Our backup and video customers are running out of rack space, and they're tired of wiring a separate server to a box of disks. I want one network storage server that puts sixty 3.5-inch SAS drives and the computer that runs them into 4U of a standard 19-inch rack (450 mm opening, ear holes 465.1 mm apart). The drives are 101.6 x 147 x 26.1 mm, up to 700 g and 9 W each. The computer needs two 100 W processors, sixteen memory modules, four half-length cards of 25 W and two 2.5-inch system disks. We'd build about 2,000 a year.

It hangs on the slide rails we already buy. Their keyholes take studs with 8 mm heads, six a side, 42 mm above the underside and 68, 162.5, 445.5, 658.5, 815.5 and 895.5 mm behind the front of the rack posts. Our racks give you 1,100 mm behind that face and 50 mm in front of it before the door hits. Two people have to lift it with the data drives out, so keep that under 45 kg. People haul it out full, so allow for a 400 N pull at the front.

A technician should change a drive in under a minute, with no tools and the machine running, and must not be able to put it in backwards. Fans and power supplies also change without tools, and one of either may die without stopping the machine. Mains is 200 to 240 V. Air comes in at the front at up to 35 °C and leaves at the rear no more than 20 K warmer. It has to pass Class A emissions and IEC 62368-1. For the enclosure with everything that holds the drives, but without electronics, aim for €900 a unit and at most €300,000 of tooling.

---

## What sixty drives ask of 4U

The drives alone weigh 60 × 0.7 = 42 kg. With a 45 kg limit on the rest, the sheet has to be thin and the weight has to take short paths to the rails.

At 12 V the worst load is 540 W of drives, 200 W of processors, 160 W of fans, 80 W of memory, 100 W of cards and 68 W of chips and system disks. That is 1,148 W, or 96 A, and about 1,200 W from the mains. Carrying it away at a 20 K rise takes 1,200 / (1.15 × 1,005 × 20) = 0.052 m³/s. I design for 57 l/s, which gives 18.2 K.

## Standing the drives on their plugs

| Option | Result at the limits | Verdict |
|---|---|---|
| Drives from the front, lying flat | 4 across × 6 high = 24 | too few |
| From above, on their long edge | four rows 182 mm longer, 1,157 mm deep | over 1,100 |
| From above, upright, 12 × 5 | one more 121 mm row, 1,096.5 mm deep | uses all the depth |
| From above, upright, 15 × 4 | 975.5 mm deep | chosen |
| Fans at the rear | 80 mm fans want the height of the ports and cards | no room |
| Fans between drives and computer | draw through the one, blow through the other | chosen |
| One long cover | whole machine drawn out for every drive | slow |
| Two covers, seam 574.5 mm behind the posts | rear half stays in the rack | chosen |

An upright drive starts 11 mm above the underside and ends at 158. Its carrier reaches 172.5, and the cover's inside is at 175. Fifteen bays at 28.5 mm pitch leave 2.4 mm between drives for air.

## Keeping the weight off the boards

Each row hangs between two upright walls of 1.0 mm steel that span the tub. Fifteen drives weigh 103 N, so a single wall takes about 52 N, and a welded pair between two rows 103 N. Folded ledges carry the carriers, and the sockets underneath only mate. Fifteen posts tie the floor up to these ledges.

With its drives, the machine weighs 79.9 kg, or 784 N on twelve rail studs. If only four share it evenly, each takes 196 N, and the 1.2 mm tub wall sees 196 / (4 × 1.2) = 41 MPa round a 4 mm shank. Drawn right out, the rear studs take more than an even share, which is to be tested.

The bays' guides are lips bent out of the same walls. Separate guides would be 120 per machine, 240,000 a year, which the €900 can do without.

## A carrier that goes in one way

Four screws per drive would mean 480,000 a year and a tool. Instead a moulded frame springs open, four pegs enter the drive's side holes by 2 mm, and a stainless strap hooks across to keep them there.

The front runner is 5 mm wide in a 5.5 mm guide, the rear one 7.5 in 8. A carrier turned round jams about 6 mm into the guide, far above the socket.

The lever's toes pull against the wall at most 6 mm from its pin, and the hand presses 100.5 mm away, a ratio of at least 16. If the plug needs 60 N, the hand gives at most 4 N plus friction and the spring. Opened, the lever's heels lift the drive about 4 mm, and the lever becomes the handle.

## Covers without screws

Folded tabs sit under the noses of L-shaped slots in the tub. A spring tooth each side stops the cover sliding. With both buttons pressed, it slides 6 to 11 mm and lifts off. A bridge under the seam squeezes a conductive gasket from 1.5 to 1.0 mm and stops the catch leaves after 1.7 mm.

## One way through for the air

Sixteen louvre grooves give about 270 cm², so air enters at 57 l/s / 0.027 m² = 2.1 m/s. Vents in the tub's sides add about 59 cm² before the fans, where air doesn't come from the front, and 15 cm² behind them, where it doesn't leave at the rear; all must be closed. Foam closes the space over the carriers and under the backplanes. Four 80 x 38 mm fans have a free flow of 61 l/s each. Three hanging flaps before each fan shut when it stops, so that air doesn't run back. Behind the fans, a shroud forces the air through the processor sinks and over the memory.

Two standard 1,600 W supplies slide in under the computer, and either carries the 1,148 W. The expanders must start the drives in groups, as starting draws more.

## Boards and cables

Three identical backplanes serve twenty drives each. Their expander cards stand in a 28 mm gap between the second and third rows, so three data cables replace sixty.

## Pieces and how to make them

| Pieces | Material | Process and what it asks |
|---|---|---|
| Tub, covers, cage and other walls, tray, bays, ears | galvanised steel 1.0 to 2.0 | turret punch and press brake; reliefs at bends, holes clear of them |
| Catches, carrier straps | stainless 304, 0.8 and 0.5 | progressive die; hard-rolled strip for the catches: the button, 30 mm up the leaf, moves about 1.0 mm while the tooth moves 1.7, so 3 × 0.8 × 1.0 / (2 × 30²) = 0.13 % strain, about 260 MPa, over soft 304's yield |
| Slot blanks, shroud brackets | galvanised steel 0.8 and 1.0 | progressive die |
| Carriers, levers, bezel, caps, fan holders, flaps | PC-ABS V0 | injection moulding; even walls, draft |
| Handles | mild steel, painted | bent bar, tapped ends |
| Rail studs | C10C | cold headed, upset in the wall |
| Processor fins | aluminium 1050 | stamped, zipped, soldered |
| Shroud, films | PC V0 | cut from sheet; shroud folded |

At 2,000 a year, dedicated press tools for the big sheets would eat the tooling budget. Carriers run at 120,000, so they earn their moulds.

Fans, supplies, sockets, chips, heat pipes, gasket and fasteners are bought in standard outlines.

## Rivets before boards

1. Upset the studs and clinch the standoffs in the tub; weld the paired cage walls.
2. Rivet in fan wall, catches, bays, the cage's first wall, front and rear; add ears and bezel. Apart from the small panel board in the left ear, no board goes in before the last rivet is set.
3. Lay films and backplanes, then screw the rest of the cage over them.
4. Fit power board, tray, expanders, seam bridge, mainboard, sinks and shroud.
5. Insert fans, supplies, system disks and carriers; close the covers.

## Against the brief

| Target | Verdict |
|---|---|
| Sixty drives, two processors, two system disks, sixteen modules, four cards | met: a place for each, with 170 mm behind the processors for cards of 167.65 |
| 19-inch, 4U | met: 176 high, 442.4 over the studs, ear slots 465.1 apart |
| Rail kit | met: twelve studs at its positions |
| 1,100 behind, 50 in front | met: 975.5 and 42.5 |
| 45 kg without data drives | met: 37.9 with two memory modules and no cards; the rest adds about 1 |
| 400 N pull | to be tested; about 38 MPa at the ear's bend, 47 in the handle |
| Drive change without tools, not reversible | not reversible: met; without tools: only with the two rack screws left out; the minute is to be timed |
| Fans and supplies without tools | supplies: met; fans: only with the rack screws left out, see below |
| 200 to 240 V mains; one supply dead | met: supplies rated for that mains; 1,148 of 1,600 W running; start-up is to be worked out |
| One fan dead; 20 K rise at 35 °C | to be tested with the side vents closed |
| Class A, IEC 62368-1 | to be tested after the changes below |
| €900 and €300,000 | not costed: needs quotes for pieces and tools; punched sheets, bent-out guides and screwless carriers serve them |

What stays open:
- The fans lie under the rear cover, so the machine must be drawn right out to change one. That takes about 980 mm of travel; the buyer must confirm that the rails give it with 80 kg.
- The fuses of the backplane and mainboard feeds are not drawn; they belong on the power board, under the board tray, and must be there before release. The smaller fuses of bays and fans should open first.
- The earthing fingers are mild steel with little travel; the cover tabs and the gasket also bond the covers. The fingers' bumps press in only 0.04 mm, less than the sheet's tolerance, and must be higher.
- Empty memory slots have no blanks and leak air. The carriers' runners have no damping tongues. Blanks must be added, and a vibration test must settle the tongues.
- The system disks' trays have plastic faces, and relief slots up to 16 x 2 mm stay open at the grip pockets. Both count against emissions: the trays need sprung metal faces, and the slots must be covered.
- The rack screws sit close beside the handle bars, so the driver has to lean a little. With them in, the machine can't be drawn out without that driver; tool-free service needs them left out, and rails that hold the machine in by themselves. Nothing shows that the present rails do, so before release each ear must get a fastener that opens by hand in place of its screw, set clear of the handle, where fingers can reach it. The model doesn't have this fastener yet.

design.py (build123d, millimetres) builds the pieces and their assembly, and ends with product, the parts list, where each made piece names the folder of its shop programs. Part 1 of 3:

FILE: design.py
"""60-bay 4U top-loading storage server. x across, y from the ear caps' faces to the rear, z up."""
import math

from build123d import *


# Sheet steel
T, R = 1, 1  # thickness, inside bend radius
B = T + R  # from an outside corner to the start of its bend
RIVET_HOLE, SINK_D, SINK_ANGLE = 3.3, 5.4, 120
M3, M3_CLEAR, COLLAR_H, STANDOFF_D = 3, 3.4, 1, 4.2

# Tub; places on its walls are (y, z), and LEFT and RIGHT are the signs of x
LEFT, RIGHT = -1, 1
HEIGHT, WIDTH, DEPTH = 176, 438, 985
TUB_T, SKIRT_GAP = 1.2, 0.2
XO = WIDTH / 2 - T - SKIRT_GAP  # outside of a wall
XI = XO - TUB_T  # inside of a wall
TUB_FRONT, TUB_END, WALL_TOP = 10, DEPTH - 1.5, HEIGHT - B
VENT, VENT_PITCH, FINE_VENT, FINE_PITCH = (3.5, 3.5), (4.75, 4.75), (2.1, 2.1), (3.35, 3.35)
VENTS = {LEFT: [(285, 109.5, 6, 21), (463, 85.75, 4, 11), (467.75, 114.25, 2, 1), (463, 150, 4, 4), (946, 109.5, 6, 21)],  # middle, columns, rows
         RIGHT: [(285, 109.5, 6, 21), (451, 88, 8, 12), (451, 150, 8, 4)]}
FINE_VENTS = {LEFT: [(283, 18, 10, 3), (465, 18, 7, 3)], RIGHT: [(285, 18, 9, 3), (452, 18, 10, 3)]}
TIE_SLOTS = [(603, 44), (644, 44), (655, 59.5), (684, 44), (808, 44), (860, 59.5), (931, 44)]
LOW_SLOTS = [(29, 10), (151, 10), (503, 10)]
STUD_Z, STUD_YS, STUD_SHANK, STUD_NECK, STUD_HEAD = 42, (77.5, 172, 455, 668, 825, 905), 4, 5.5, 8
STUD_NECK_L, STUD_HEAD_L, STUD_TAIL_D, STUD_TAIL_L = 1.8, 1.6, 5.6, 0.8
SPARE_HOLES = {(69, STUD_Z): 5, (163, STUD_Z): 5, (562.5, 139): 4, (594.5, 139): 4}
DIMPLE_AT, DIMPLE_D, DIMPLE_H = (594.5, 89.5), 14, 2.5
FINGER_YS, FINGER_Z = [90, 118, 146, 174, 202, 285, 313, 341, 369, 397, 425, 510, 538, 700, 735, 770, 805, 840, 915, 950], 168
BUMP_D, BUMP_H, BUMP_AT = 2, SKIRT_GAP + 0.04, 1.6  # the bump on each earthing finger presses into the cover
POCKET_Y, POCKET_L, POCKET_H, POCKET_DEEP = 731.5, 121, 18, 25
POCKET_SCREWS = [(-68, 10.5), (-35, 25), (35, 25), (68, 10.5)]

# Covers and their catches
SEAM, SKIRT_BOTTOM, SKIRT_FRONT, COVER_SLOPE = 584, 162.5, 27, 34
TAB_W, TAB_Z, TAB_L = 10, 167, 3.6
FRONT_TABS, REAR_TABS = (62, 252, 483), (654, 869)
RECESS_X, RECESS_OFF, RECESS_L, RECESS_W, RECESS_R, RECESS_H = 186, 61, 20, 18, 3, 1
CATCH_T, CATCH_Y, CATCH_OFF, CATCH_ROOT, CATCH_RIVET_ZS = 0.8, 594.5, 18, 124, (110.5, 119)
PUSH_Z, PUSH_D, PUSH_H, TOOTH_ROOM, TOOTH_W, TOOTH_Z = 154, 14.5, 1.8, 9.6, 4.5, 170.4
BRIDGE_X, BRIDGE_Y0, BRIDGE_Y1, BRIDGE_TOP, BRIDGE_SCREW = XI - DIMPLE_H, 569, 618.5, HEIGHT - T - 1, (CATCH_Y, 168.5)
GASKET = (420, 12, 1.5)
FOAM = (416, 20, 3.5)
DUCT_Z, DUCT_W, DUCT_JOG, DUCT_END, DUCT_GAP, DUCT_DIMPLE_D, DUCT_RIVET_YS = 128, 21.5, 9.5, 663.5, 2, 7.5, (154, 363, 527)
DUCT_TAB_YS, DUCT_TAB_L = [96.5 + 118.5 * k for k in range(4)], 14
DUCT_HOLE_AT, DUCT_HOLE = (DUCT_END - 14, DUCT_Z), 12

# Front
FRONT_Y, FACE_Z0, FACE_Z1 = 9.5, 0.5, 174.8
FACE_Z = (FACE_Z0 + FACE_Z1) / 2
PERF, PERF_PITCH = (5, 5), (6.1, 6.1)
BEZEL_X, CAP_X, BEZEL_Y, BEZEL_WALL, SLAT_BACK = 207.7, 208.2, 2.5, 2, 6.5
SLAT_PITCH, GROOVE_W, GROOVE_FIRST, GROOVES, RIB_PITCH, RIB_W = 9.15, 4.8, 9.8, 8, 66.7, 8
HOOK_X, HOOK_W, HOOK_T, HOOK_TOP, BEZEL_PEG_X = 114.3, 5, 1.2, 170.2, 170  # hooks behind the two notches, and pegs
HOOK_CATCH = FRONT_Y + T + 0.25
HOOK_ZS = (HOOK_TOP, FACE_Z - GROOVE_FIRST - (GROOVES - 1) * SLAT_PITCH - GROOVE_W / 2)
EAR_T, EAR_X, CAP_DEEP, CAP_WALL, CAP_R = 2, 241, 7.5, 1.8, 4
RACK_X, RACK_Z, RACK_SLOT = 465.1 / 2, FACE_Z + 6.35, (10.5, 7)  # EIA-310 19-inch rack, 4U
HANDLE_X, HANDLE_Z, HANDLE_SPAN, HANDLE_OUT, HANDLE_W, HANDLE_T, HANDLE_R = 226, 62, 89, 33, 12, 8, 13
HANDLE_BAR_R, HANDLE_TAP = HANDLE_T / 2 - 0.2, 12
HANDLE_SCREWS = [(HANDLE_X, HANDLE_Z + s * HANDLE_SPAN / 2) for s in (-1, 1)]
CAP_SCREWS, CAP_SINK, HANDLE_SINK = [(228, 50), (228, 166)], (2.8, 4.8), (4.5, 7.4)  # a countersink's hole and rim
PANEL_AT, PANEL_SIZE, BADGE_SIZE, BADGE_R, INSET_DEEP = (HANDLE_X, 137), (19, 33), (19, 8), 1.8, 1
BUTTONS, BUTTON_W, LAMPS, LAMP_SIZE = [(-230, 147.5), (-226, 129.5)], 7.6, [(-222.8, z) for z in (147.5, 141, 136.5)], (3.5, 2)
PANEL_BOARD, PANEL_PEGS, PANEL_CABLE, BUSH_D = (22, 40, 0.8), [(-233.5, 120.5), (-218.5, 153.5)], (-222.7, 114.5), 4
PANEL_BACK, PANEL_FILM = 2.1, 0.2  # a film keeps the board off the bracket
PANEL_TOP = CAP_DEEP - PANEL_FILM - PANEL_BOARD[2]

# Drive field. SFF-8301 3.5-inch drive, upright on its plug
DRIVE_T, DRIVE_W, DRIVE_H, DRIVE_Z = 26.1, 101.6, 147, 11
PEG_X, PEG_ZS, PEG_D, PEG_L = 6.35 - DRIVE_T / 2, (28.5, 130.1), 2.5, 2.2
PLUG_OFF, PLUG_L = 30.12, 33.4  # SFF-8323 and SFF-8223: the plug's middle from the drive's left side, seen on the plug end with the label up
PLUG_X, PLUG_Y = 3.5 - DRIVE_T / 2, PLUG_OFF - DRIVE_W / 2
FORE, AFT = -1, 1  # the ends of a bay, as signs of y
BAY_PITCH, BAY_COUNT, ROW_PITCH, FIELD_FRONT, MID_GAP = 28.5, 15, 121, 28, 28
BAY_XS = [(i - BAY_COUNT // 2) * BAY_PITCH for i in range(BAY_COUNT)]
ROW_YS = [FIELD_FRONT + (k + 0.5) * ROW_PITCH + MID_GAP * (k > 1) for k in range(4)]
GAP_XS = [(i - BAY_COUNT / 2) * BAY_PITCH for i in range(BAY_COUNT + 1)]
GUIDE_GAPS, GUIDE_H, GUIDE_Z0, GUIDE_Z1, LEDGE_GAP = {FORE: 5.5, AFT: 8}, 6, 24, 139, 9  # unequal guides key the carriers
CAGE_TOP, NOTCH_W, NOTCH_Z, TOE_WINDOW, CAGE_VENT = 172.5, 12.5, 169.6, (158.5, 166.1), (3.2, 20)
CAGE_SCREW, CAGE_SCREW_ZS = 7, {LEFT: (35, 158), RIGHT: (21, 144)}
END_RIVETS, END_SCREWS = [(9, 35), (9, 158)], [(9, 35), (16, 58), (9, 94), (9, 158)]  # from the end wall's back, and height
CAGE_RIB_X, CAGE_RIB_TABS = 2.5 * BAY_PITCH, ((14, 23), (142, 156))

# Carrier, with heights from the drive's lower end
RAIL_IN, RAIL_OUT, RAIL_T, FRAME_X, BOSS_X = DRIVE_W / 2 + 0.2, ROW_PITCH / 2 - T - 0.4, 1.8, 11, 9
RUNNER_X = {end: gap / 2 - 0.25 for end, gap in GUIDE_GAPS.items()}
HEAD_Z, CARRIER_TOP = DRIVE_H + 0.3 + RAIL_T, CAGE_TOP - DRIVE_Z
PIVOT_Y, PIVOT_Z, PIN_D, LEVER_NOSE, LEVER_OPEN = -55.5, 156, 2.5, 0.5, 60
LEVER_X, LEVER_T, LEVER_END, LEVER_LOW, TOE_X = 11, 1.6, 54, 150.5, 10.2
HEEL, THROAT, TOE, SPUR = [(-5.2, 5.5), (-5.6, 4.6)], [(-3, 2.9), (-2.7, 1), (-3, -1)], [(-6.2, -1), (-6.6, -1.4)], [(-6.2, -6.7), (-4.1, -5.5)]  # from the pivot
DISH_Y, DISH_R, DISH_DEEP = 45, 14, 3.5
STRAP_Z, STRAP_W, STRAP_T, STRAP_HOOK_X, STRAP_LAP, STRAP_SLOT = 42, 10, 0.5, 6.5, 1.1, (1.4, 10.4)
LATCH_Y, LATCH_T, LATCH_ROOT, LATCH_LAP, LATCH_BEND = 54.4, 2.6, 132, 1.1, 3.5
PIPE_W, PIPE_Y, PIPE_FOOT, PIPE_PEG_ZS, PIPE_PEG_D, PIPE_HEAD = 2.5, 55.5, 8, (20, 115), 1.7, (2.6, 0.6)
WIRE_D, COIL_R, COIL_TURNS, COIL_PITCH, COIL_X, SPRING_LEG = 0.6, 3, 10, 0.7, 1.5, 12

# Backplanes and expander cards
PLANE_XS, PLANE_X, PLANE_Y0, PLANE_Y1, PLANE_Z, PLANE_T = (-5 * BAY_PITCH, 0, 5 * BAY_PITCH), 70.5, 39, 596, 5, 2
CARD_Y, CARD_T, CARD_W, CARD_H, CARD_Z, FINGERS_W = 289.5, 1.6, 106, 56, 11, 84
CARD_HOLES, CARD_FEET, BRACKET_Y = [(-48, 48), (48, 48)], [(-62, CARD_Y - 4), (62, CARD_Y - 4)], CARD_Y + 4
PLANE_HOLES = [(x, y) for x in (-52.3, 33.2) for y in (*[row - 12 for row in ROW_YS], 562)] + CARD_FEET
TIE_X, TIE_OFF, TIE_HOLE = BAY_PITCH / 2, 6, 3.6  # posts through the backplanes hang the floor from the cage's ledges
TIES = [(TIE_X, ROW_YS[k] + s * (ROW_PITCH / 2 - TIE_OFF)) for k, s in ((0, AFT), (1, AFT), (3, FORE), (3, AFT))]
DAM, DAM_Y = (426, 10, 4.5), 550  # foam that shuts the way under the backplanes
CHIP_W, CHIP_H, CARD_CHIP, FILM_T, BOARD_R, BOARD_HOLE = 27, 2.5, (0, 34), 0.5, 1, 3.2

# Fan wall and fans
FAN_WALL_Y, FAN_XS, FAN_Z, FAN_S, FAN_DEEP, FAN_HOLES, FAN_BORE = 633, (-156, -52, 52, 156), 110, 80, 38, 71.5, 76
FAN_WALL_RIVETS = [(626, 53), (626, 123), (626, 138.5)]
HOLDER_WALL, HOLDER_DEEP, WING_X, FAN_LATCH_Z, FAN_LATCH_ROOT, FAN_PLUG_Y, FAN_PLUG_Z = 2, 41, 48, 55, -22, 8, -48.5
FAN_LEAD_X, FAN_LEAD_SLOT = 17, (5, 24)
FAN_PEGS, FAN_PEG_D, FAN_PEG_HEAD = [(x, HOLDER_WALL, FAN_PLUG_Z) for x in (-9.3, 9.3)], 2.4, (3.8, 0.8)
LANCE_W, LANCE_L, LANCE_H, LANCE_ROOT, LANCE_ZS = 10, 9, 3.5, 52, {LEFT: (-30, 15), RIGHT: (-15, 30)}
LANCES, EAR_REACH = [(x + s * LANCE_ROOT, FAN_Z + z, s) for x in FAN_XS for s, zs in LANCE_ZS.items() for z in zs], LANCE_ROOT - 0.7
GROMMET_XS, GROMMET_Z, GROMMET_HOLE = (-130, 0, 130), 26, 22
FLAP_DEEP, FLAP_T, FLAP_TAIL, FLAP_DROP, FLAP_PIN, FLAP_SEAT, FLAP_OPEN, FLAP_SCREWS = 28, 1.5, 3.5, 22.5, 1.4, 3, 80, [(-20, 44), (20, -44)]
FLAP_HINGES = [(0, FLAP_SEAT + FLAP_T / 2 - T - FLAP_DEEP, FAN_S / 2 - FLAP_TAIL - 0.5 - k * (FLAP_TAIL + FLAP_DROP + 0.5)) for k in range(3)]

# Computer
TRAY_Z, TRAY_Y0, TRAY_Y1, TRAY_LIP, TRAY_SCREWS = 45, 637.5, 967.8, 7, [(745, 53), (945, 53)]
TRAY_NECK_X, TRAY_NECK_Y, BEAM_YS, BEAM_H = 200, 716, (726, 782), 10  # cables and the supplies' air pass beside the tray's neck
REST_W, REST_L = 10, 8  # lances of fan wall and rear panel that carry the tray
FRONT_RESTS, REAR_RESTS = [(x, TRAY_Z + T - TRAY_LIP) for x in (-175, -65, 65, 175)], [(x, TRAY_Z) for x in (-130, -25, 102)]
MAIN_Z, MAIN_T, MAIN_X, MAIN_Y0, MAIN_Y1 = TRAY_Z + 8, 2, 195, 638, 967
MAIN_TOP = MAIN_Z + MAIN_T
MAIN_HOLES = ([(x, y) for x in (-187, 187) for y in (650, 850, 945)] + [(x, 650) for x in (-104, -20, 20, 104)]
              + [(x, y) for x in (-163, 0, 163) for y in (730, 778)] + [(0, 828), (-94, 945), (65, 925)])
CPU_XS, CPU_Y, CPU_H, LID, PAD_T, SINK_SCREWS = (-80, 80), 745, 7.5, (48, 66), 0.2, [(x, y) for x in (-31, 31) for y in (-48, 48)]
PLATE_T, PLATE_SCREWS = 2.2, [(x, y) for x in (-33.7, 33.7) for y in (-20, 20)]
BASE_W, BASE_L, BASE_T, HEAT_PIPE_D, HEAT_PIPE_XS, HEAT_PIPE_Y, HEAT_PIPE_R = 78, 108, 8, 6, (-18, 0, 18), 31, 18
FIN_W, FIN_L, FIN_T, FIN_PITCH, FIN_COUNT, FIN_Z = 76, 78, 0.4, 2, 32, 25
SINK_HOLE, SINK_FLOAT, SINK_SPRING_D, SINK_SPRING_WIRE, SINK_SPRING_L = 5.3, 1, 10.8, 2, 15
CHIP_SINK, LARGE_SINK, CHIP_SINK_BASE, CHIP_FINS = (37, 13, 1.2), (50, 22, 1.6), 2.5, 9  # width, height and fin
DIMM_XS = [x + s * off for x in CPU_XS for s in (-1, 1) for off in (47, 55.5, 64, 72.5)]
SLOT_XS, SLOT_Y, SLOT_LENGTHS = [-112.5 + 20.32 * k for k in range(4)], 924, (89, 56, 89, 56)  # PCIe x16 and x8; cards lie between the banks of memory
SLOT_OFF, SLOT_NOTCH = 7.9, (SLOT_XS[0] - 10.2, SLOT_XS[-1] + 13.4)  # a card lies beside its bracket's middle, and drops in from above
MAIN_CHIPS = {"SAS controller": (-152, 880), "Chipset": (5, 865), "Network chip": (140, 880)}  # each in the air that leaves a bank of memory
CHIP_WATTS = {"Expander chip": 10, "SAS controller": 11, "Chipset": 12, "Network chip": 9}
JACK_XS, USB_XS, SAS_PORT_XS, CONSOLE_X = (85, 105, 125, 145, 165), (45, 63), (-172, -152), 5
SHROUD_Z, SHROUD_Y0, SHROUD_Y1, SHROUD_R, SHROUD_SCREW, SHROUD_RIVETS = 155, 678, CPU_Y + FIN_L / 2 + 2.5, 3, (207, 703.5), [(697.5, 130.5), (709.5, 130.5)]

# Rear panel, supplies and system drives
REAR_Y, REAR_RIVETS, SHELF_Z, BLANK_T = 969, [(976, 18), (976, 77), (976, 162)], MAIN_TOP + 105, 0.8
BLANK_SCREW, SHELF_RIVETS = (9.21, REAR_Y + 5.08), [(SLOT_NOTCH[0] - 6, SHELF_Z - 7), (SLOT_NOTCH[1] + 6, SHELF_Z - 7)]  # PCIe bracket's screw
PSU_XS, PSU_W, PSU_H, PSU_L, PSU_CARD_Z = (52, 152), 73.5, 40, 185, 9.3  # CRPS
SSD_XS, SSD_W, SSD_L, SSD_T, SSD_Y, SSD_Z = (-156, -52), 69.85, 100.45, 7, 835, 6.5  # SFF-8201 2.5-inch drive
SSD_HOLES, SSD_TRAY_W, SSD_TRAY_H = [(s * 61.72 / 2, SSD_Y + y) for s in (-1, 1) for y in (14, 90.6)], 75.5, 12.8
SUPPLY_BAY, SYSTEM_BAY = (PSU_W + 0.5, PSU_H + 0.5, 805), (SSD_TRAY_W + 0.5, SSD_TRAY_H + 0.4, 845)  # inside width and height, front
BARB_Y, BARB_Z, SIDE_LATCH_ROOT, SIDE_LATCH_T, SIDE_LATCH_BEND = 961, 7.8, 938, 2.8, 4.5
SSD_PLUG_X, KEY_Y, KEY_D = PLUG_OFF - SSD_W / 2, 955, 6  # a dimple in the floor stops a system drive that is upside down
POWER_Z, POWER_T, POWER_Y0, POWER_X = 5, 1.6, 690, 187
POWER_HOLES = [(-180, 735), (-151.5, 702), (0, 700), (151.5, 702), (180, 735), (-180, 810), (-104, 820), (-12, 775), (102, 755), (180, 762)]

# Where the cables plug into the boards
PLANE_FEED, PLANE_LINK, PANEL_LINK = (-15, 582), (20, 582), (-223.5, 120.5)
POWER_TO_PLANES, POWER_TO_MAIN, POWER_LINK = [(-135, 702), (30, 702), (135, 702)], [(-168, 702), (168, 702)], (-165, 770)
MAIN_FEEDS, MAIN_LINKS, MAIN_SYSTEM, MAIN_PANEL = [(-178, 720), (178, 720)], [(-180, 765), (180, 750), (180, 765)], (-180, 750), (-180, 663)
LINK_H, RISER_X, SAS_LOOPS, SYSTEM_LOOP = 9, 212, [(684, 120), (686, 105), (668, 120)], (711, 95)  # a data socket's height; a loop is (y beside the tray, its top)

MIN3 = (Align.MIN,) * 3
ON_FLOOR = (Align.CENTER, Align.CENTER, Align.MIN)
CUT = Mode.SUBTRACT


def box(x0, x1, y0, y1, z0, z1, mode=Mode.ADD):
    """A box between limits."""
    with Locations((min(x0, x1), min(y0, y1), min(z0, z1))):
        Box(abs(x1 - x0), abs(y1 - y0), abs(z1 - z0), align=MIN3, mode=mode)


def rect(u0, u1, v0, v1, mode=Mode.ADD):
    """A rectangle between limits."""
    with Locations(((u0 + u1) / 2, (v0 + v1) / 2)):
        Rectangle(abs(u1 - u0), abs(v1 - v0), mode=mode)


def polygon(*corners, mode=Mode.ADD):
    add(Face(Wire.make_polygon(corners)), mode=mode)


def facing(normal, points):
    """A place at each point, with its z along the normal."""
    return [Plane(p, z_dir=normal).location for p in points]


def across(y):
    """The plane at y whose sketch is drawn in x and z; it looks toward the front."""
    return Plane.XZ.offset(-y)


def on_wall(side, spots, x=XO):
    return facing((side, 0, 0), [(side * x, y, z) for y, z in spots])


def drill(places, d, depth=4):
    with Locations(*places):
        Cylinder(d / 2, 2 * depth, mode=CUT)


def countersink(places, hole=RIVET_HOLE, d=SINK_D, angle=SINK_ANGLE, depth=2):
    with Locations(*places):
        CounterSinkHole(hole / 2, d / 2, depth, angle)


def collar(places):
    """Extruded and tapped M3, standing on the sheet's face."""
    with Locations(*places):
        Cylinder((M3 + T) / 2, COLLAR_H, align=ON_FLOOR)
    drill(places, M3, 2)


def stakes(places, d, length, head):
    """Pegs whose ends are melted down to a head (across, high)."""
    with Locations(*places):
        Cylinder(d / 2, length, align=ON_FLOOR)
        with Locations((0, 0, length)):
            Cylinder(head[0] / 2, head[1], align=ON_FLOOR)


def emboss(places, d, h, t):
    with Locations(*places):
        Cone(d / 2 + h, d / 2, h, align=ON_FLOOR)
        with Locations((0, 0, -t)):
            Cone(d / 2 + h, d / 2, h, align=ON_FLOOR, mode=CUT)


def flange(a, b, out, up, height, t=T, r=R):
    """A square bend and its leg along the outside corner a-b. The leg points up, and its outer face looks out."""
    with BuildSketch(Plane(a, x_dir=out, z_dir=Vector(out).cross(Vector(up)))) as section:
        with Locations((-r - t, r + t)):
            Circle(r + t)
            Circle(r, mode=CUT)
            Rectangle(r + t, r + t, align=(Align.MIN, Align.MAX), mode=Mode.INTERSECT)
        if height > r + t:
            rect(-t, 0, r + t, height)
    way = Vector(b) - Vector(a)
    extrude(section.sketch, way.length, dir=way.normalized())


def grille(u, v, columns, rows, size, pitch):
    """The rims of a field of rectangular holes about (u, v)."""
    middles = [(u + (i - (columns - 1) / 2) * pitch[0], v + (k - (rows - 1) / 2) * pitch[1]) for i in range(columns) for k in range(rows)]
    return [Wire.make_polygon([(a + i * size[0] / 2, b + k * size[1] / 2) for i, k in ((-1, -1), (-1, 1), (1, 1), (1, -1))]) for a, b in middles]


def panel(sketch, plane, t, vents=()):
    """A flat of sheet, with its vents, from the plane along its normal."""
    face = sketch.face()
    extrude(plane * Face(face.outer_wire(), [*face.inner_wires(), *vents]), t, dir=plane.z_dir)


def finger_slots(spots):
    """The U-shaped cut round each earthing finger."""
    with Locations(*spots):
        Rectangle(10, 6.6, mode=CUT)
        with Locations((-0.65, 0)):
            Rectangle(8.7, 4)


def bumps(places, t):
    with Locations(*places):
        Cylinder(BUMP_D / 2, BUMP_H, align=ON_FLOOR)
        with Locations((0, 0, -t)):
            Cylinder(BUMP_D / 2, BUMP_H, align=ON_FLOOR, mode=CUT)


def rest_holes(spots):
    """What the tray's rests leave open in their wall; spots are (x, a rest's top)."""
    with Locations(*spots):
        rect(-REST_W / 2, REST_W / 2, -T, -T / 2 - REST_L, CUT)


def rests(spots, y, way):
    """Lances that stand square out of the face at y."""
    with Locations(*[(x, y, z) for x, z in spots]):
        box(-REST_W / 2, REST_W / 2, 0, way * (REST_L - T / 2), -T, 0)

def bay_rivets(bay):
    width, _, front = bay
    return [(s * (width / 2 + 6.5), y) for s in (-1, 1) for y in (front + 12, REAR_Y - 20)]


# Where the fasteners sit
SIDES = (LEFT, RIGHT)
ROW_FACES = [(y - ROW_PITCH / 2, y + ROW_PITCH / 2) for y in ROW_YS]
CAGE_SCREW_YS = [ROW_FACES[0][1] - CAGE_SCREW, ROW_FACES[1][1] - CAGE_SCREW, ROW_FACES[2][0] + CAGE_SCREW, ROW_FACES[3][0] + CAGE_SCREW]
EAR_RIVETS = [(FIELD_FRONT - y, z) for y, z in END_RIVETS]
CATCH_RIVETS = [(CATCH_Y + s * CATCH_OFF, z) for s in (-1, 1) for z in CATCH_RIVET_ZS]
FRONT_FLOOR_RIVETS, FAN_FLOOR_RIVETS = [(x, 17) for x in (-150, 0, 150)], [(x, FAN_WALL_Y - 7.5) for x in (-170, -65, 65, 170)]
BAY_RIVETS = [(x + dx, y) for xs, bay in ((PSU_XS, SUPPLY_BAY), (SSD_XS, SYSTEM_BAY)) for x in xs for dx, y in bay_rivets(bay)]
BAY_MOUTHS = [x + s * bay[0] / 2 for xs, bay in ((SSD_XS, SYSTEM_BAY), (PSU_XS, SUPPLY_BAY)) for x in xs for s in SIDES]
REAR_FEET = list(zip(BAY_MOUTHS[1::2], BAY_MOUTHS[2::2]))  # the rear panel's flanges on the floor, between the bays
REAR_FLOOR_RIVETS = [(sum(foot) / 2, REAR_RIVETS[0][0]) for foot in REAR_FEET]
FLOOR_RIVETS = facing((0, 0, -1), [(x, y, 0) for x, y in FRONT_FLOOR_RIVETS + FAN_FLOOR_RIVETS + BAY_RIVETS + REAR_FLOOR_RIVETS])
FLOOR_STANDOFFS = [(x + dx, y) for x in PLANE_XS for dx, y in PLANE_HOLES] + POWER_HOLES
FLOOR_TIES = [(x + dx, y) for x in PLANE_XS for dx, y in [(TIE_X, FIELD_FRONT + TIE_OFF), *TIES]]
WALL_RIVETS = {s: on_wall(s, FAN_WALL_RIVETS + REAR_RIVETS + SHROUD_RIVETS) for s in SIDES}
WALL_SCREWS = {(what, s): on_wall(s, spots) for s in SIDES for what, spots in (
    ("pocket", [(POCKET_Y + y, z) for y, z in POCKET_SCREWS]), ("tray", TRAY_SCREWS), ("bridge", [BRIDGE_SCREW]),
    ("cage", [(y, z) for y in CAGE_SCREW_YS for z in CAGE_SCREW_ZS[s]] + [(ROW_FACES[3][1] + y, z) for y, z in END_SCREWS]))}
TUB_SINKS = FLOOR_RIVETS + [p for s in SIDES for p in WALL_RIVETS[s] + on_wall(s, EAR_RIVETS + CATCH_RIVETS)] + sum(WALL_SCREWS.values(), [])
TUB_KEYS = facing((0, 0, 1), [(x, KEY_Y, TUB_T) for x in SSD_XS])
DUCT_TABS = [(y, DUCT_Z + s * (DUCT_W - T) / 2) for y in DUCT_TAB_YS for s in (-1, 1)]
TUB_BUMPS = [p for s in SIDES for p in on_wall(s, [(y + BUMP_AT, FINGER_Z) for y in FINGER_YS])]
TUB_DIMPLES = [p for s in SIDES for p in facing((-s, 0, 0), [(s * XI, *DIMPLE_AT)])]
HOOK_SLOTS = [(y, way) for tabs, way in ((FRONT_TABS, -1), (REAR_TABS, 1)) for y in tabs]


def hook_slot():
    """An L-shaped slot whose nose hooks over a cover's tab: (from the tab's middle the way the cover leaves, height)."""
    run, half, low, high = 1 / math.tan(math.radians(COVER_SLOPE)), TAB_W / 2 + 0.4, TAB_Z - 0.5, TAB_Z + T + 0.3
    nose, end = run * (WALL_TOP - 1.5 - high) - half, half + run * (WALL_TOP - TAB_Z)
    return [(-half, low), (end, low), (end, WALL_TOP), (nose, WALL_TOP), (nose, WALL_TOP - 1.5), (-half, high)]


def make_tub():
    bend = TUB_T + R
    with BuildPart() as tub:
        with BuildSketch(mode=Mode.PRIVATE) as floor:
            rect(bend - XO, XO - bend, TUB_FRONT, TUB_END)
            with Locations((-XI, POCKET_Y), (XI, POCKET_Y)):
                Rectangle(2 * POCKET_DEEP, POCKET_L, mode=CUT)
            with Locations(*FLOOR_STANDOFFS, *FLOOR_TIES):
                Circle(STANDOFF_D / 2, mode=CUT)
        panel(floor.sketch, Plane.XY, TUB_T)
        for s in SIDES:
            for y0, y1 in ((TUB_FRONT, POCKET_Y - POCKET_L / 2), (POCKET_Y + POCKET_L / 2, TUB_END)):
                flange((s * XO, y0, 0), (s * XO, y1, 0), (s, 0, 0), (0, 0, 1), bend, TUB_T)
        for s in SIDES:
            with BuildSketch(mode=Mode.PRIVATE) as wall:
                rect(TUB_FRONT, TUB_END, bend, WALL_TOP)
                with Locations((POCKET_Y, 0)):
                    Rectangle(POCKET_L, 2 * POCKET_H, mode=CUT)
                for y, way in HOOK_SLOTS:
                    polygon(*[(y + way * u, z) for u, z in hook_slot()], mode=CUT)
                finger_slots([(y, FINGER_Z) for y in FINGER_YS])
                with Locations((CATCH_Y - CATCH_OFF, 0), (CATCH_Y + CATCH_OFF, 0)):
                    with Locations((0, PUSH_Z)):
                        Circle(PUSH_D / 2 + PUSH_H + 0.45, mode=CUT)
                    with Locations((0, TOOTH_Z - 0.5)):
                        Rectangle(TOOTH_ROOM + 1, 2.8, mode=CUT)
                with Locations(*TIE_SLOTS, *LOW_SLOTS * (s == LEFT)):
                    Rectangle(11.5, 2.5, mode=CUT)
                with Locations(*[(y, STUD_Z) for y in STUD_YS]):
                    Circle(STUD_SHANK / 2 + 0.05, mode=CUT)
                if s == LEFT:
                    for spot, d in {**SPARE_HOLES, DUCT_HOLE_AT: DUCT_HOLE, **{(y, DUCT_Z): RIVET_HOLE for y in DUCT_RIVET_YS}}.items():
                        with Locations(spot):
                            Circle(d / 2, mode=CUT)
                    with Locations(*DUCT_TABS):
                        Rectangle(DUCT_TAB_L + 2, 2, mode=CUT)
            panel(wall.sketch, Plane.YZ.offset(min(s * XO, s * XI)), TUB_T)
        emboss(TUB_DIMPLES, DIMPLE_D, DIMPLE_H, TUB_T)
        drill(TUB_DIMPLES, RIVET_HOLE)
        emboss(TUB_KEYS, KEY_D, DIMPLE_H, TUB_T)
        bumps(TUB_BUMPS, TUB_T)
        countersink(TUB_SINKS)
        vents = [Plane.YZ.offset(s * XI) * Face(rim) for s in SIDES for fields, size in ((VENTS, (VENT, VENT_PITCH)), (FINE_VENTS, (FINE_VENT, FINE_PITCH)))
                 for field in fields[s] for rim in grille(*field, *size)]
        add([Solid.extrude(vent, (math.copysign(TUB_T, vent.center().X), 0, 0)) for vent in vents], mode=CUT)
    return tub.part


def make_rail_stud(tail_d=STUD_TAIL_D, tail_l=STUD_TAIL_L):
    """Takes a keyhole of the slide rail; its tail is upset inside the wall."""
    with BuildPart() as stud:
        with Locations((0, 0, STUD_NECK_L)):
            Cylinder(STUD_HEAD / 2, STUD_HEAD_L, align=ON_FLOOR)
        fillet(stud.edges().filter_by(GeomType.CIRCLE), 0.3)
        Cylinder(STUD_NECK / 2, STUD_NECK_L, align=ON_FLOOR)
        with Locations((0, 0, -TUB_T)):
            Cylinder(STUD_SHANK / 2, TUB_T, align=ON_FLOOR)
        with Locations((0, 0, -TUB_T - tail_l)):
            Cylinder(tail_d / 2, tail_l, align=ON_FLOOR)
    return stud.part


def recesses(way):
    return [(s * RECESS_X, SEAM + way * RECESS_OFF, HEIGHT - T) for s in SIDES]


def make_cover(way):
    """way: -1 for the front cover, which slides forward and lifts off, and 1 for the rear one."""
    y0, y1, tabs = (SKIRT_FRONT, SEAM - 0.2, FRONT_TABS) if way < 0 else (SEAM + 0.2, DEPTH - B - 1, REAR_TABS)
    x = WIDTH / 2
    with BuildPart() as cover:
        box(B - x, x - B, y0, y1, HEIGHT - T, HEIGHT)
        if way < 0:
            box(8 - x, x - 8, FRONT_Y, y0, HEIGHT - T, HEIGHT)
        else:
            box(B + 1 - x, x - B - 1, y1, DEPTH - B, HEIGHT - T, HEIGHT)
            flange((B + 1 - x, DEPTH, HEIGHT), (x - B - 1, DEPTH, HEIGHT), (0, 1, 0), (0, 0, -1), 9)
        with BuildSketch(mode=Mode.PRIVATE) as skirt:
            rect(y0, y1, SKIRT_BOTTOM, HEIGHT - B)
            for y in tabs:
                rect(y - TAB_W / 2 - 1.2, y + TAB_W / 2 + 1.2, SKIRT_BOTTOM, TAB_Z + B + 0.6, CUT)
                rect(y - TAB_W / 2, y + TAB_W / 2, TAB_Z + B, HEIGHT - B)
            with Locations((CATCH_Y + way * CATCH_OFF, TOOTH_Z - CATCH_T / 2)):
                Rectangle(TOOTH_ROOM + 1.2, 2.6, mode=CUT)
            if way > 0:
                rect(y0, CATCH_Y + CATCH_OFF - 7.3, SKIRT_BOTTOM, TOOTH_Z + 0.8, CUT)
        for s in SIDES:
            flange((s * x, y0, HEIGHT), (s * x, y1, HEIGHT), (s, 0, 0), (0, 0, -1), B)
            panel(skirt.sketch, Plane.YZ.offset(min(s * x, s * (x - T))), T)
            for y in tabs:
                flange((s * x, y - TAB_W / 2, TAB_Z), (s * x, y + TAB_W / 2, TAB_Z), (0, 0, -1), (-s, 0, 0), TAB_L)
        for lift, mode in ((0, Mode.ADD), (T, CUT)):  # thumb recesses
            for at in recesses(way):
                with BuildSketch(Plane(Vector(at) + (0, 0, lift), x_dir=(1, 0, 0), z_dir=(0, 0, -1))):
                    RectangleRounded(RECESS_L + 2 * RECESS_H, RECESS_W + 2 * RECESS_H, RECESS_R + RECESS_H)
                extrude(amount=RECESS_H, taper=45, mode=mode)
    return cover.part


def make_strip(length, width, t):
    with BuildPart() as strip:
        Box(length, width, t, align=ON_FLOOR)
    return strip.part


CATCH_BUTTONS = facing((1, 0, 0), [(XI, s * CATCH_OFF, PUSH_Z) for s in (-1, 1)])


def make_cover_catch():
    """Two leaves, each with a push button and a tooth; drawn for the right wall, about its middle in y."""
    bend, tip, near = 2 * CATCH_T, WIDTH / 2, CATCH_OFF - TOOTH_ROOM / 2
    teeth = [(s, s * near, s * (near + TOOTH_W)) for s in (-1, 1)]
    with BuildPart() as catch:
        with BuildSketch(Plane.YZ.offset(XI - CATCH_T)):
            rect(-CATCH_OFF - 6.5, CATCH_OFF + 6.5, CATCH_RIVET_ZS[0] - 6.5, CATCH_ROOT - 4)
            with Locations((-CATCH_OFF, 0), (CATCH_OFF, 0)):
                rect(-6.5, 6.5, CATCH_RIVET_ZS[0], PUSH_Z)
                with Locations((0, PUSH_Z)):
                    Circle(10.5)
            for _, near, far in teeth:
                rect(near, far, PUSH_Z, TOOTH_Z - bend)
            with Locations(*[(y - CATCH_Y, z) for y, z in CATCH_RIVETS]):
                Circle(RIVET_HOLE / 2, mode=CUT)
        extrude(amount=CATCH_T)
        for s, near, far in teeth:
            flange((XI - CATCH_T, near, TOOTH_Z), (XI - CATCH_T, far, TOOTH_Z), (0, 0, 1), (1, 0, 0), tip - XI + CATCH_T, CATCH_T, CATCH_T)
            with BuildSketch(Plane.XY.offset(TOOTH_Z)):  # the ramp that the closing cover rides on
                polygon((tip, far), (tip - 1.3, far), (tip, near + s))
            extrude(amount=CATCH_T, dir=(0, 0, -1), mode=CUT)
        emboss(CATCH_BUTTONS, PUSH_D, PUSH_H, CATCH_T)
    return catch.part


DUCT_DIMPLES = facing((1, 0, 0), [(-XO - DUCT_GAP, y, DUCT_Z) for y in DUCT_RIVET_YS])


def make_cable_cover():
    x, low, high = -XO - DUCT_GAP - T, DUCT_Z - DUCT_W / 2, DUCT_Z + DUCT_W / 2
    with BuildPart() as cover:
        with BuildSketch(Plane.YZ.offset(x)) as strip:
            polygon((TUB_FRONT, low + DUCT_JOG), (31.5, low + DUCT_JOG), (51.5, low), (DUCT_END, low), (DUCT_END, high), (51.5, high),
                    (31.5, high + DUCT_JOG), (TUB_FRONT, high + DUCT_JOG))
            fillet(strip.vertices().group_by(Axis.X)[-1], 3)
            with Locations(FAN_WALL_RIVETS[1]):
                Circle(2.7, mode=CUT)
            with Locations(*DUCT_TABS):
                Rectangle(DUCT_TAB_L + 2.4, 2 * B - T + 1.2, mode=CUT)
            for y in DUCT_TAB_YS:
                rect(y - DUCT_TAB_L / 2, y + DUCT_TAB_L / 2, low + B, high - B)
        extrude(amount=T)
        for y in DUCT_TAB_YS:  # tabs that keep the cable in, and locate the cover in the wall
            for z, out in ((low, -1), (high, 1)):
                flange((x, y - DUCT_TAB_L / 2, z), (x, y + DUCT_TAB_L / 2, z), (0, 0, out), (1, 0, 0), -x - XI)
        emboss(DUCT_DIMPLES, DUCT_DIMPLE_D, DUCT_GAP, T)
        drill(DUCT_DIMPLES, RIVET_HOLE)
    return cover.part


POCKET_COLLARS = facing((-1, 0, 0), [(XI - T, y, z) for y, z in POCKET_SCREWS])


def make_grip_pocket():
    """Hand hold in the tub's lower edge; drawn for the right wall, about its middle in y."""
    back, end, top = XI - POCKET_DEEP - T, POCKET_L / 2 + T, POCKET_H + T
    with BuildPart() as pocket:
        box(back + B, XI - B, B - end, end - B, POCKET_H, top)
        flange((XI, B + 1 - end, POCKET_H), (XI, end - B - 1, POCKET_H), (1, 0, 0), (0, 0, 1), 13)
        flange((back, B + 1 - end, top), (back, end - B - 1, top), (-1, 0, 0), (0, 0, -1), top - TUB_T)
        for s in (-1, 1):
            flange((back + B + 1, s * end, top), (XI - B - 1, s * end, top), (0, s, 0), (0, 0, -1), top - TUB_T)
            box(XI - B - 1, XI - B, s * end, s * (end - T), 4, top - B - 1)
            flange((XI, s * (end - T), 4), (XI, s * (end - T), top - B - 1), (1, 0, 0), (0, s, 0), 13)
        collar(POCKET_COLLARS)
    return pocket.part


FRONT_TOP = HEIGHT - T - SKIRT_GAP
FRONT_BUMPS = facing((0, 0, 1), [(x + BUMP_AT, 20, FRONT_TOP) for x in BAY_XS])


def make_front_wall():
    x, low = XI - T - EAR_T, TUB_T + B
    with BuildPart() as wall:
        flange((B + 1 - x, FRONT_Y, FRONT_TOP), (x - B - 1, FRONT_Y, FRONT_TOP), (0, 0, 1), (0, 1, 0), B)
        with BuildSketch(Plane.XY.offset(FRONT_TOP - T)):
            rect(B + 1 - x, x - B - 1, FRONT_Y + B, FIELD_FRONT - 1)
            finger_slots([(u, 20) for u in BAY_XS])
            with Locations(*[(u, FIELD_FRONT - 1) for u in GAP_XS]):  # room for the levers' heels
                Rectangle(NOTCH_W, 4.4, mode=CUT)
        extrude(amount=T)
        bumps(FRONT_BUMPS, T)
        flange((B + 1 - x, FRONT_Y, TUB_T), (x - B - 1, FRONT_Y, TUB_T), (0, 0, -1), (0, 1, 0), 14)
        drill([(*p, TUB_T) for p in FRONT_FLOOR_RIVETS], RIVET_HOLE)
        for s in SIDES:
            flange((s * x, FRONT_Y, low + 1), (s * x, FRONT_Y, FRONT_TOP - B - 1), (s, 0, 0), (0, 1, 0), 16)
            drill(on_wall(s, EAR_RIVETS, x), RIVET_HOLE)
        with BuildSketch(mode=Mode.PRIVATE) as face:
            rect(B - x, x - B, low, FRONT_TOP - B)
            with Locations(*[(s * HOOK_X, z - 1.15) for s in SIDES for z in HOOK_ZS]):
                Rectangle(HOOK_W + 1.4, 2.5, mode=CUT)
            with Locations((-BEZEL_PEG_X, FACE_Z), (BEZEL_PEG_X, FACE_Z)):
                SlotOverall(4.4, 3.2, mode=CUT)
        vents = [w for s in (-1, 1) for w in grille(0, FACE_Z + s * 40.5, 65, 11, PERF, PERF_PITCH)]
        panel(face.sketch, across(FRONT_Y + T), T, vents)
    return wall.part


def ear_sinks(side, spots):
    return facing((0, 1, 0), [(side * x, FRONT_Y, z) for x, z in spots])


def make_ear_bracket(side):
    x = XI - T - EAR_T
    with BuildPart() as ear:
        with BuildSketch(across(FRONT_Y)) as face:
            rect(side * (x + 2 * EAR_T), side * (EAR_X - 0.5), 2, FACE_Z1 - 1)
            fillet(face.vertices().group_by(Axis.X)[-1 if side == RIGHT else 0], CAP_R - 0.5)
            with Locations((side * RACK_X, RACK_Z)):
                SlotOverall(*RACK_SLOT, mode=CUT)
            if side == LEFT:
                with Locations(PANEL_CABLE):
                    Circle(BUSH_D / 2, mode=CUT)
                    rect(-1.6, 1.6, 0, 9.5, CUT)  # the cable's plug passes here
        extrude(amount=EAR_T)
        flange((side * x, CAP_DEEP, 2), (side * x, CAP_DEEP, FACE_Z1 - 1), (-side, 0, 0), (0, 1, 0), FIELD_FRONT - 1.5 - CAP_DEEP, EAR_T, EAR_T)
        drill(on_wall(side, EAR_RIVETS, x), RIVET_HOLE, 3)
        countersink(ear_sinks(side, HANDLE_SCREWS), *HANDLE_SINK, 90, 3)
        countersink(ear_sinks(side, CAP_SCREWS), *CAP_SINK, 90, 3)
    return ear.part

def make_ear_cap(side):
    """A shell over the ear bracket: the left one holds the controls, the right one the badge."""
    inner, size = CAP_X, PANEL_SIZE if side == LEFT else (BADGE_SIZE[0] + 0.4, BADGE_SIZE[1] + 0.4)
    middle, back = (side * PANEL_AT[0], PANEL_AT[1]), across(CAP_DEEP)
    with BuildPart() as cap:
        for inset, mode in ((0, Mode.ADD), (CAP_WALL, CUT)):
            with BuildPart(mode=mode) as skin:
                with BuildSketch(back) as outline:
                    rect(side * (inner + inset), side * (EAR_X - inset), FACE_Z0 + inset, FACE_Z1 - inset)
                    fillet(outline.vertices().group_by(Axis.X)[-1 if side == RIGHT else 0], CAP_R - inset)
                extrude(amount=CAP_DEEP - inset, taper=1)
                edges = skin.faces().sort_by(Axis.Y)[0].edges().sort_by(Axis.X, reverse=side == LEFT)
                if not inset:
                    fillet(edges[1:], 0.8)
                with BuildSketch():  # the bevel toward the bezel
                    polygon((side * (inner + inset / 3), BEZEL_Y + inset), (side * (inner + inset / 3), inset), (side * (inner + inset / 3 + 3.3), inset))
                extrude(amount=HEIGHT, dir=(0, 0, 1), mode=CUT)
        with BuildSketch(across(CAP_WALL)):
            with Locations(middle):
                RectangleRounded(size[0] + 3.6, size[1] + 3.6, 3.5)
        extrude(amount=CAP_WALL - PANEL_BACK)
        with BuildSketch(across(INSET_DEEP)):
            with Locations(middle):
                RectangleRounded(*size, 2)
        extrude(amount=INSET_DEEP, taper=-40, mode=CUT)
        with BuildSketch(back):  # sleeve for the rack screw, bosses for the cap's own
            with Locations((side * (RACK_X + 0.3), RACK_Z)):
                SlotOverall(RACK_SLOT[0] + 3.6, RACK_SLOT[1] + 2.8)
            with Locations(*[(side * x, z) for x, z in CAP_SCREWS]):
                Circle(2.5)
        extrude(amount=CAP_DEEP - CAP_WALL, taper=-0.5)
        for amount in (CAP_WALL, CAP_WALL - CAP_DEEP):
            with BuildSketch(across(CAP_WALL)):
                with Locations((side * RACK_X, RACK_Z)):
                    SlotOverall(*RACK_SLOT)
            extrude(amount=amount, taper=-1, mode=CUT)
        drill(facing((0, 1, 0), [(side * x, CAP_DEEP, z) for x, z in CAP_SCREWS]), 2, CAP_DEEP - CAP_WALL)
        with BuildSketch(across(3)):
            with Locations(*[(side * x, z) for x, z in HANDLE_SCREWS]):
                SlotOverall(HANDLE_W + 0.8, HANDLE_T + 0.8)
            if side == LEFT:
                with Locations(*BUTTONS):
                    RectangleRounded(BUTTON_W + 0.5, BUTTON_W + 0.5, 2.7)
                with Locations(*LAMPS):
                    Rectangle(*LAMP_SIZE)
        extrude(amount=3, mode=CUT)
        if side == LEFT:
            with Locations(*facing((0, 1, 0), [(x, CAP_WALL, z) for x, z in PANEL_PEGS])):
                Cone(1.7, 1.6, PANEL_TOP - CAP_WALL, align=ON_FLOOR)
                Cylinder(0.85, CAP_DEEP - CAP_WALL - 0.3, align=ON_FLOOR)
    return cap.part


def make_badge():
    with BuildPart() as badge:
        with BuildSketch():
            RectangleRounded(*BADGE_SIZE, BADGE_R)
        extrude(amount=FILM_T)
    return badge.part


def make_panel_button():
    """z = 0 is the back of its flange, on the switch."""
    with BuildPart() as button:
        with BuildSketch():
            RectangleRounded(BUTTON_W + 1.4, BUTTON_W + 1.4, 3)
        extrude(amount=0.9)
        with BuildSketch(Plane.XY.offset(0.9)):
            RectangleRounded(BUTTON_W, BUTTON_W, 2.5)
        extrude(amount=1.9)
        fillet(button.faces().sort_by(Axis.Z)[-1].edges(), 0.4)
    return button.part


def make_lamp_lens():
    """z = 0 is the back of the control panel; it is shut in between that and the board, astride its lamp."""
    nose, tail = (LAMP_SIZE[0] - 0.2, LAMP_SIZE[1] - 0.2), PANEL_TOP - PANEL_BACK - 0.2
    with BuildPart() as lens:
        Box(*nose, PANEL_BACK - INSET_DEEP, align=ON_FLOOR)
        with BuildSketch():
            Rectangle(nose[0], 4.2)
        extrude(amount=-tail, taper=1)
        box(-2, 2, -0.9, 0.9, -tail, 1.3 - tail, CUT)
    return lens.part


def make_handle():
    """Oval bar; z = 0 is its ends, which pass through the cap and stand on the bracket."""
    half, rise = HANDLE_SPAN / 2, CAP_DEEP + HANDLE_OUT - HANDLE_T / 2
    with BuildPart() as handle:
        with BuildLine():
            FilletPolyline((0, -half, 0), (0, -half, rise), (0, half, rise), (0, half, 0), radius=HANDLE_R)
        with BuildSketch():
            with Locations((0, -half)):
                RectangleRounded(HANDLE_W, HANDLE_T, HANDLE_BAR_R)
        sweep()
        drill([(0, -half, 0), (0, half, 0)], 4, HANDLE_TAP)
    return handle.part


GROOVE_OFFS = [GROOVE_FIRST + k * SLAT_PITCH for k in range(GROOVES)]  # from the bezel's middle
BAND_IN, BAND_OUT = GROOVE_OFFS[0] - GROOVE_W / 2 - BEZEL_WALL, GROOVE_OFFS[-1] + GROOVE_W / 2 + BEZEL_WALL
HOLLOWS = [(FACE_Z0 + BEZEL_WALL, FACE_Z - BAND_OUT), (FACE_Z - BAND_IN, FACE_Z + BAND_IN), (FACE_Z + BAND_OUT, FACE_Z1 - BEZEL_WALL)]


def make_bezel():
    rim, depth = BEZEL_WALL, SLAT_BACK - BEZEL_Y
    with BuildPart() as bezel:
        with BuildSketch(across(SLAT_BACK)):
            rect(-BEZEL_X, BEZEL_X, FACE_Z0, FACE_Z1)
        extrude(amount=depth, taper=1)
        with BuildSketch(Plane.YZ):  # grooves between the louvres
            with Locations(*[(0, FACE_Z + s * z) for s in (-1, 1) for z in GROOVE_OFFS]):
                half = GROOVE_W / 2
                polygon((BEZEL_Y, -half - 1.2), (BEZEL_Y + 0.8, -half - 0.4), (SLAT_BACK, -half), (SLAT_BACK, half), (BEZEL_Y + 0.8, half + 0.4), (BEZEL_Y, half + 1.2))
        extrude(amount=BEZEL_X, both=True, mode=CUT)
        with BuildSketch(across(SLAT_BACK)):  # rim and upright ribs
            rect(-BEZEL_X, BEZEL_X, FACE_Z0, FACE_Z1)
            rect(rim - BEZEL_X, BEZEL_X - rim, FACE_Z0 + rim, FACE_Z1 - rim, CUT)
        extrude(amount=SLAT_BACK - FRONT_Y, taper=1)
        with BuildSketch(across(SLAT_BACK)):
            for s in (-1, 1):
                low, high = FACE_Z + s * BAND_IN, FACE_Z + s * BAND_OUT
                for k in range(-2, 3):
                    rect(k * RIB_PITCH - RIB_W / 2, k * RIB_PITCH + RIB_W / 2, low, high)
                for side in SIDES:
                    rect(side * (BEZEL_X - 12), side * BEZEL_X, low, high)
        extrude(amount=-1.6)
        for z0, z1 in HOLLOWS:
            box(rim - BEZEL_X, BEZEL_X - rim, BEZEL_Y + rim, SLAT_BACK, z0, z1, CUT)  # the three bands are hollow
        for x in (-HOOK_X, HOOK_X):
            with BuildSketch(across(HOOK_CATCH)):
                rect(x - HOOK_W / 2, x + HOOK_W / 2, HOOK_TOP, HEIGHT)
            extrude(amount=FRONT_Y, taper=-1, mode=CUT)
            box(x - HOOK_W / 2 - 1.2, x + HOOK_W / 2 + 1.2, BEZEL_Y + rim, SLAT_BACK, HOOK_ZS[1] - rim, HOOK_ZS[1] + 1, CUT)
            with BuildSketch(Plane.YZ.offset(x)):
                with Locations(*[(0, z) for z in HOOK_ZS]):
                    catch = HOOK_CATCH
                    polygon((BEZEL_Y + 1, -HOOK_T - 0.1), (catch + 2.4, -HOOK_T + 0.1), (catch + 2.4, -0.3), (catch + 0.4, 0.8), (catch, 0.8), (catch, 0), (BEZEL_Y + 1, -0.12))
            extrude(amount=HOOK_W / 2, both=True)
        with Locations(*facing((0, 1, 0), [(s * BEZEL_PEG_X, BEZEL_Y + rim, FACE_Z) for s in SIDES])):
            Cone(1.6, 1.45, 7.5, align=ON_FLOOR)
    return bezel.part


GUIDES = facing((0, 1, 0), [(x, T, (GUIDE_Z0 + GUIDE_Z1) / 2) for x in BAY_XS])


def cage_collars(end, flanges):
    """The tapped holes in a wall's side flanges; the front end wall alone is riveted."""
    spots = {s: [(CAGE_SCREW, z) for z in CAGE_SCREW_ZS[-end * s]] * (flanges > 0) + [(-y, z) for y, z in END_SCREWS] * (flanges < 0 < end) for s in SIDES}
    return [p for s in SIDES for p in facing((-s, 0, 0), [(s * (XI - T), y, z) for y, z in spots[s]])]


def make_cage_wall(end, flanges):
    """The guides look toward +y, and y = 0 is the back. end: of the bays. flanges: 1 toward the guides, 0 for none, -1 away from them and along the top too."""
    x, low, half, notched = XI - B, DRIVE_Z - T, GUIDE_GAPS[end] / 2, (end, flanges) != (AFT, -1)
    middle, high = (GUIDE_Z0 + GUIDE_Z1) / 2, GUIDE_Z1 - GUIDE_Z0
    with BuildPart() as wall:
        with BuildSketch(mode=Mode.PRIVATE) as face:
            rect(-x, x, low + B + 0.6, CAGE_TOP - B * (flanges < 0))
            if notched:  # the levers' heels bear on the notches of a bay's front wall, and their toes lock in the windows
                with Locations(*[(u, 0) for u in GAP_XS]):
                    rect(-NOTCH_W / 2, NOTCH_W / 2, NOTCH_Z - 0.6 * (end == AFT), CAGE_TOP, CUT)
                with Locations(*[(u + s * TOE_X, 0) for u in BAY_XS for s in SIDES]):
                    rect(-1.6, 1.6, *TOE_WINDOW, CUT)
            with Locations(*[(u + s * (half + T + GUIDE_H / 2), middle) for u in BAY_XS for s in SIDES]):
                Rectangle(GUIDE_H, high, mode=CUT)
        panel(face.sketch, across(T), T, grille(0, middle, BAY_COUNT - 1, 5, CAGE_VENT, (BAY_PITCH, CAGE_VENT[1] + 3.5)))
        with Locations(*[guide.position + (s * (half + T / 2), GUIDE_H / 2, 0) for guide in GUIDES for s in SIDES]):
            Box(T, GUIDE_H, high)
        with BuildPart():  # the carriers stand on these; the lamps shine up between them
            for u0, u1 in zip([4 - x, *[u + LEDGE_GAP / 2 for u in BAY_XS]], [*[u - LEDGE_GAP / 2 for u in BAY_XS], x - 4]):
                box(u0, u1, 0, T, low + B, low + B + 0.6)
                flange((u0, 0, low), (u1, 0, low), (0, 0, -1), (0, 1, 0), ROW_PITCH / 2 - RAIL_IN)
        if flanges < 0:
            with BuildPart():
                tab = (BAY_PITCH - NOTCH_W) / 2
                for u0, u1 in [(u - tab, u + tab) for u in BAY_XS] if notched else [(-BAY_XS[-1] - tab, BAY_XS[-1] + tab)]:
                    flange((u0, T, CAGE_TOP), (u1, T, CAGE_TOP), (0, 0, 1), (0, -1, 0), 4.5)
                box(-BAY_XS[-1] - tab, BAY_XS[-1] + tab, T - 4.5, T - 12, CAGE_TOP - T, CAGE_TOP)
        if flanges:
            drill([(-end * (u + TIE_X), TIE_OFF, DRIVE_Z) for u in PLANE_XS], TIE_HOLE, 2)
            corner, reach = (0, CAGE_SCREW) if flanges > 0 else (T, T + max(END_RIVETS if end == FORE else END_SCREWS)[0])
            for s in SIDES:
                flange((s * XI, corner, 14), (s * XI, corner, 164.5), (s, 0, 0), (0, flanges, 0), reach + 6)
            if collars := cage_collars(end, flanges):
                collar(collars)
            else:
                drill([p for s in SIDES for p in on_wall(s, [(-y, z) for y, z in END_RIVETS], XI)], RIVET_HOLE, 2)
    return wall.part


def make_cage_rib():
    """Ties the two middle walls together; y = 0 is the middle of the gap between them."""
    half, (low, _), (_, high) = MID_GAP / 2, *CAGE_RIB_TABS
    with BuildPart() as rib:
        with BuildSketch(Plane.YZ.offset(-T / 2)):
            rect(B + 1 - half, half - B - 1, low, high)
            for z0, z1 in CAGE_RIB_TABS:
                rect(B - half, half - B, z0, z1)
            with Locations((0, (low + high) / 2)), GridLocations(0, 22, 1, 5):
                Circle(7, mode=CUT)
        extrude(amount=T)
        for s in (FORE, AFT):
            for z0, z1 in CAGE_RIB_TABS:
                flange((-T / 2, s * half, z0), (-T / 2, s * half, z1), (0, s, 0), (1, 0, 0), 12)
    return rib.part
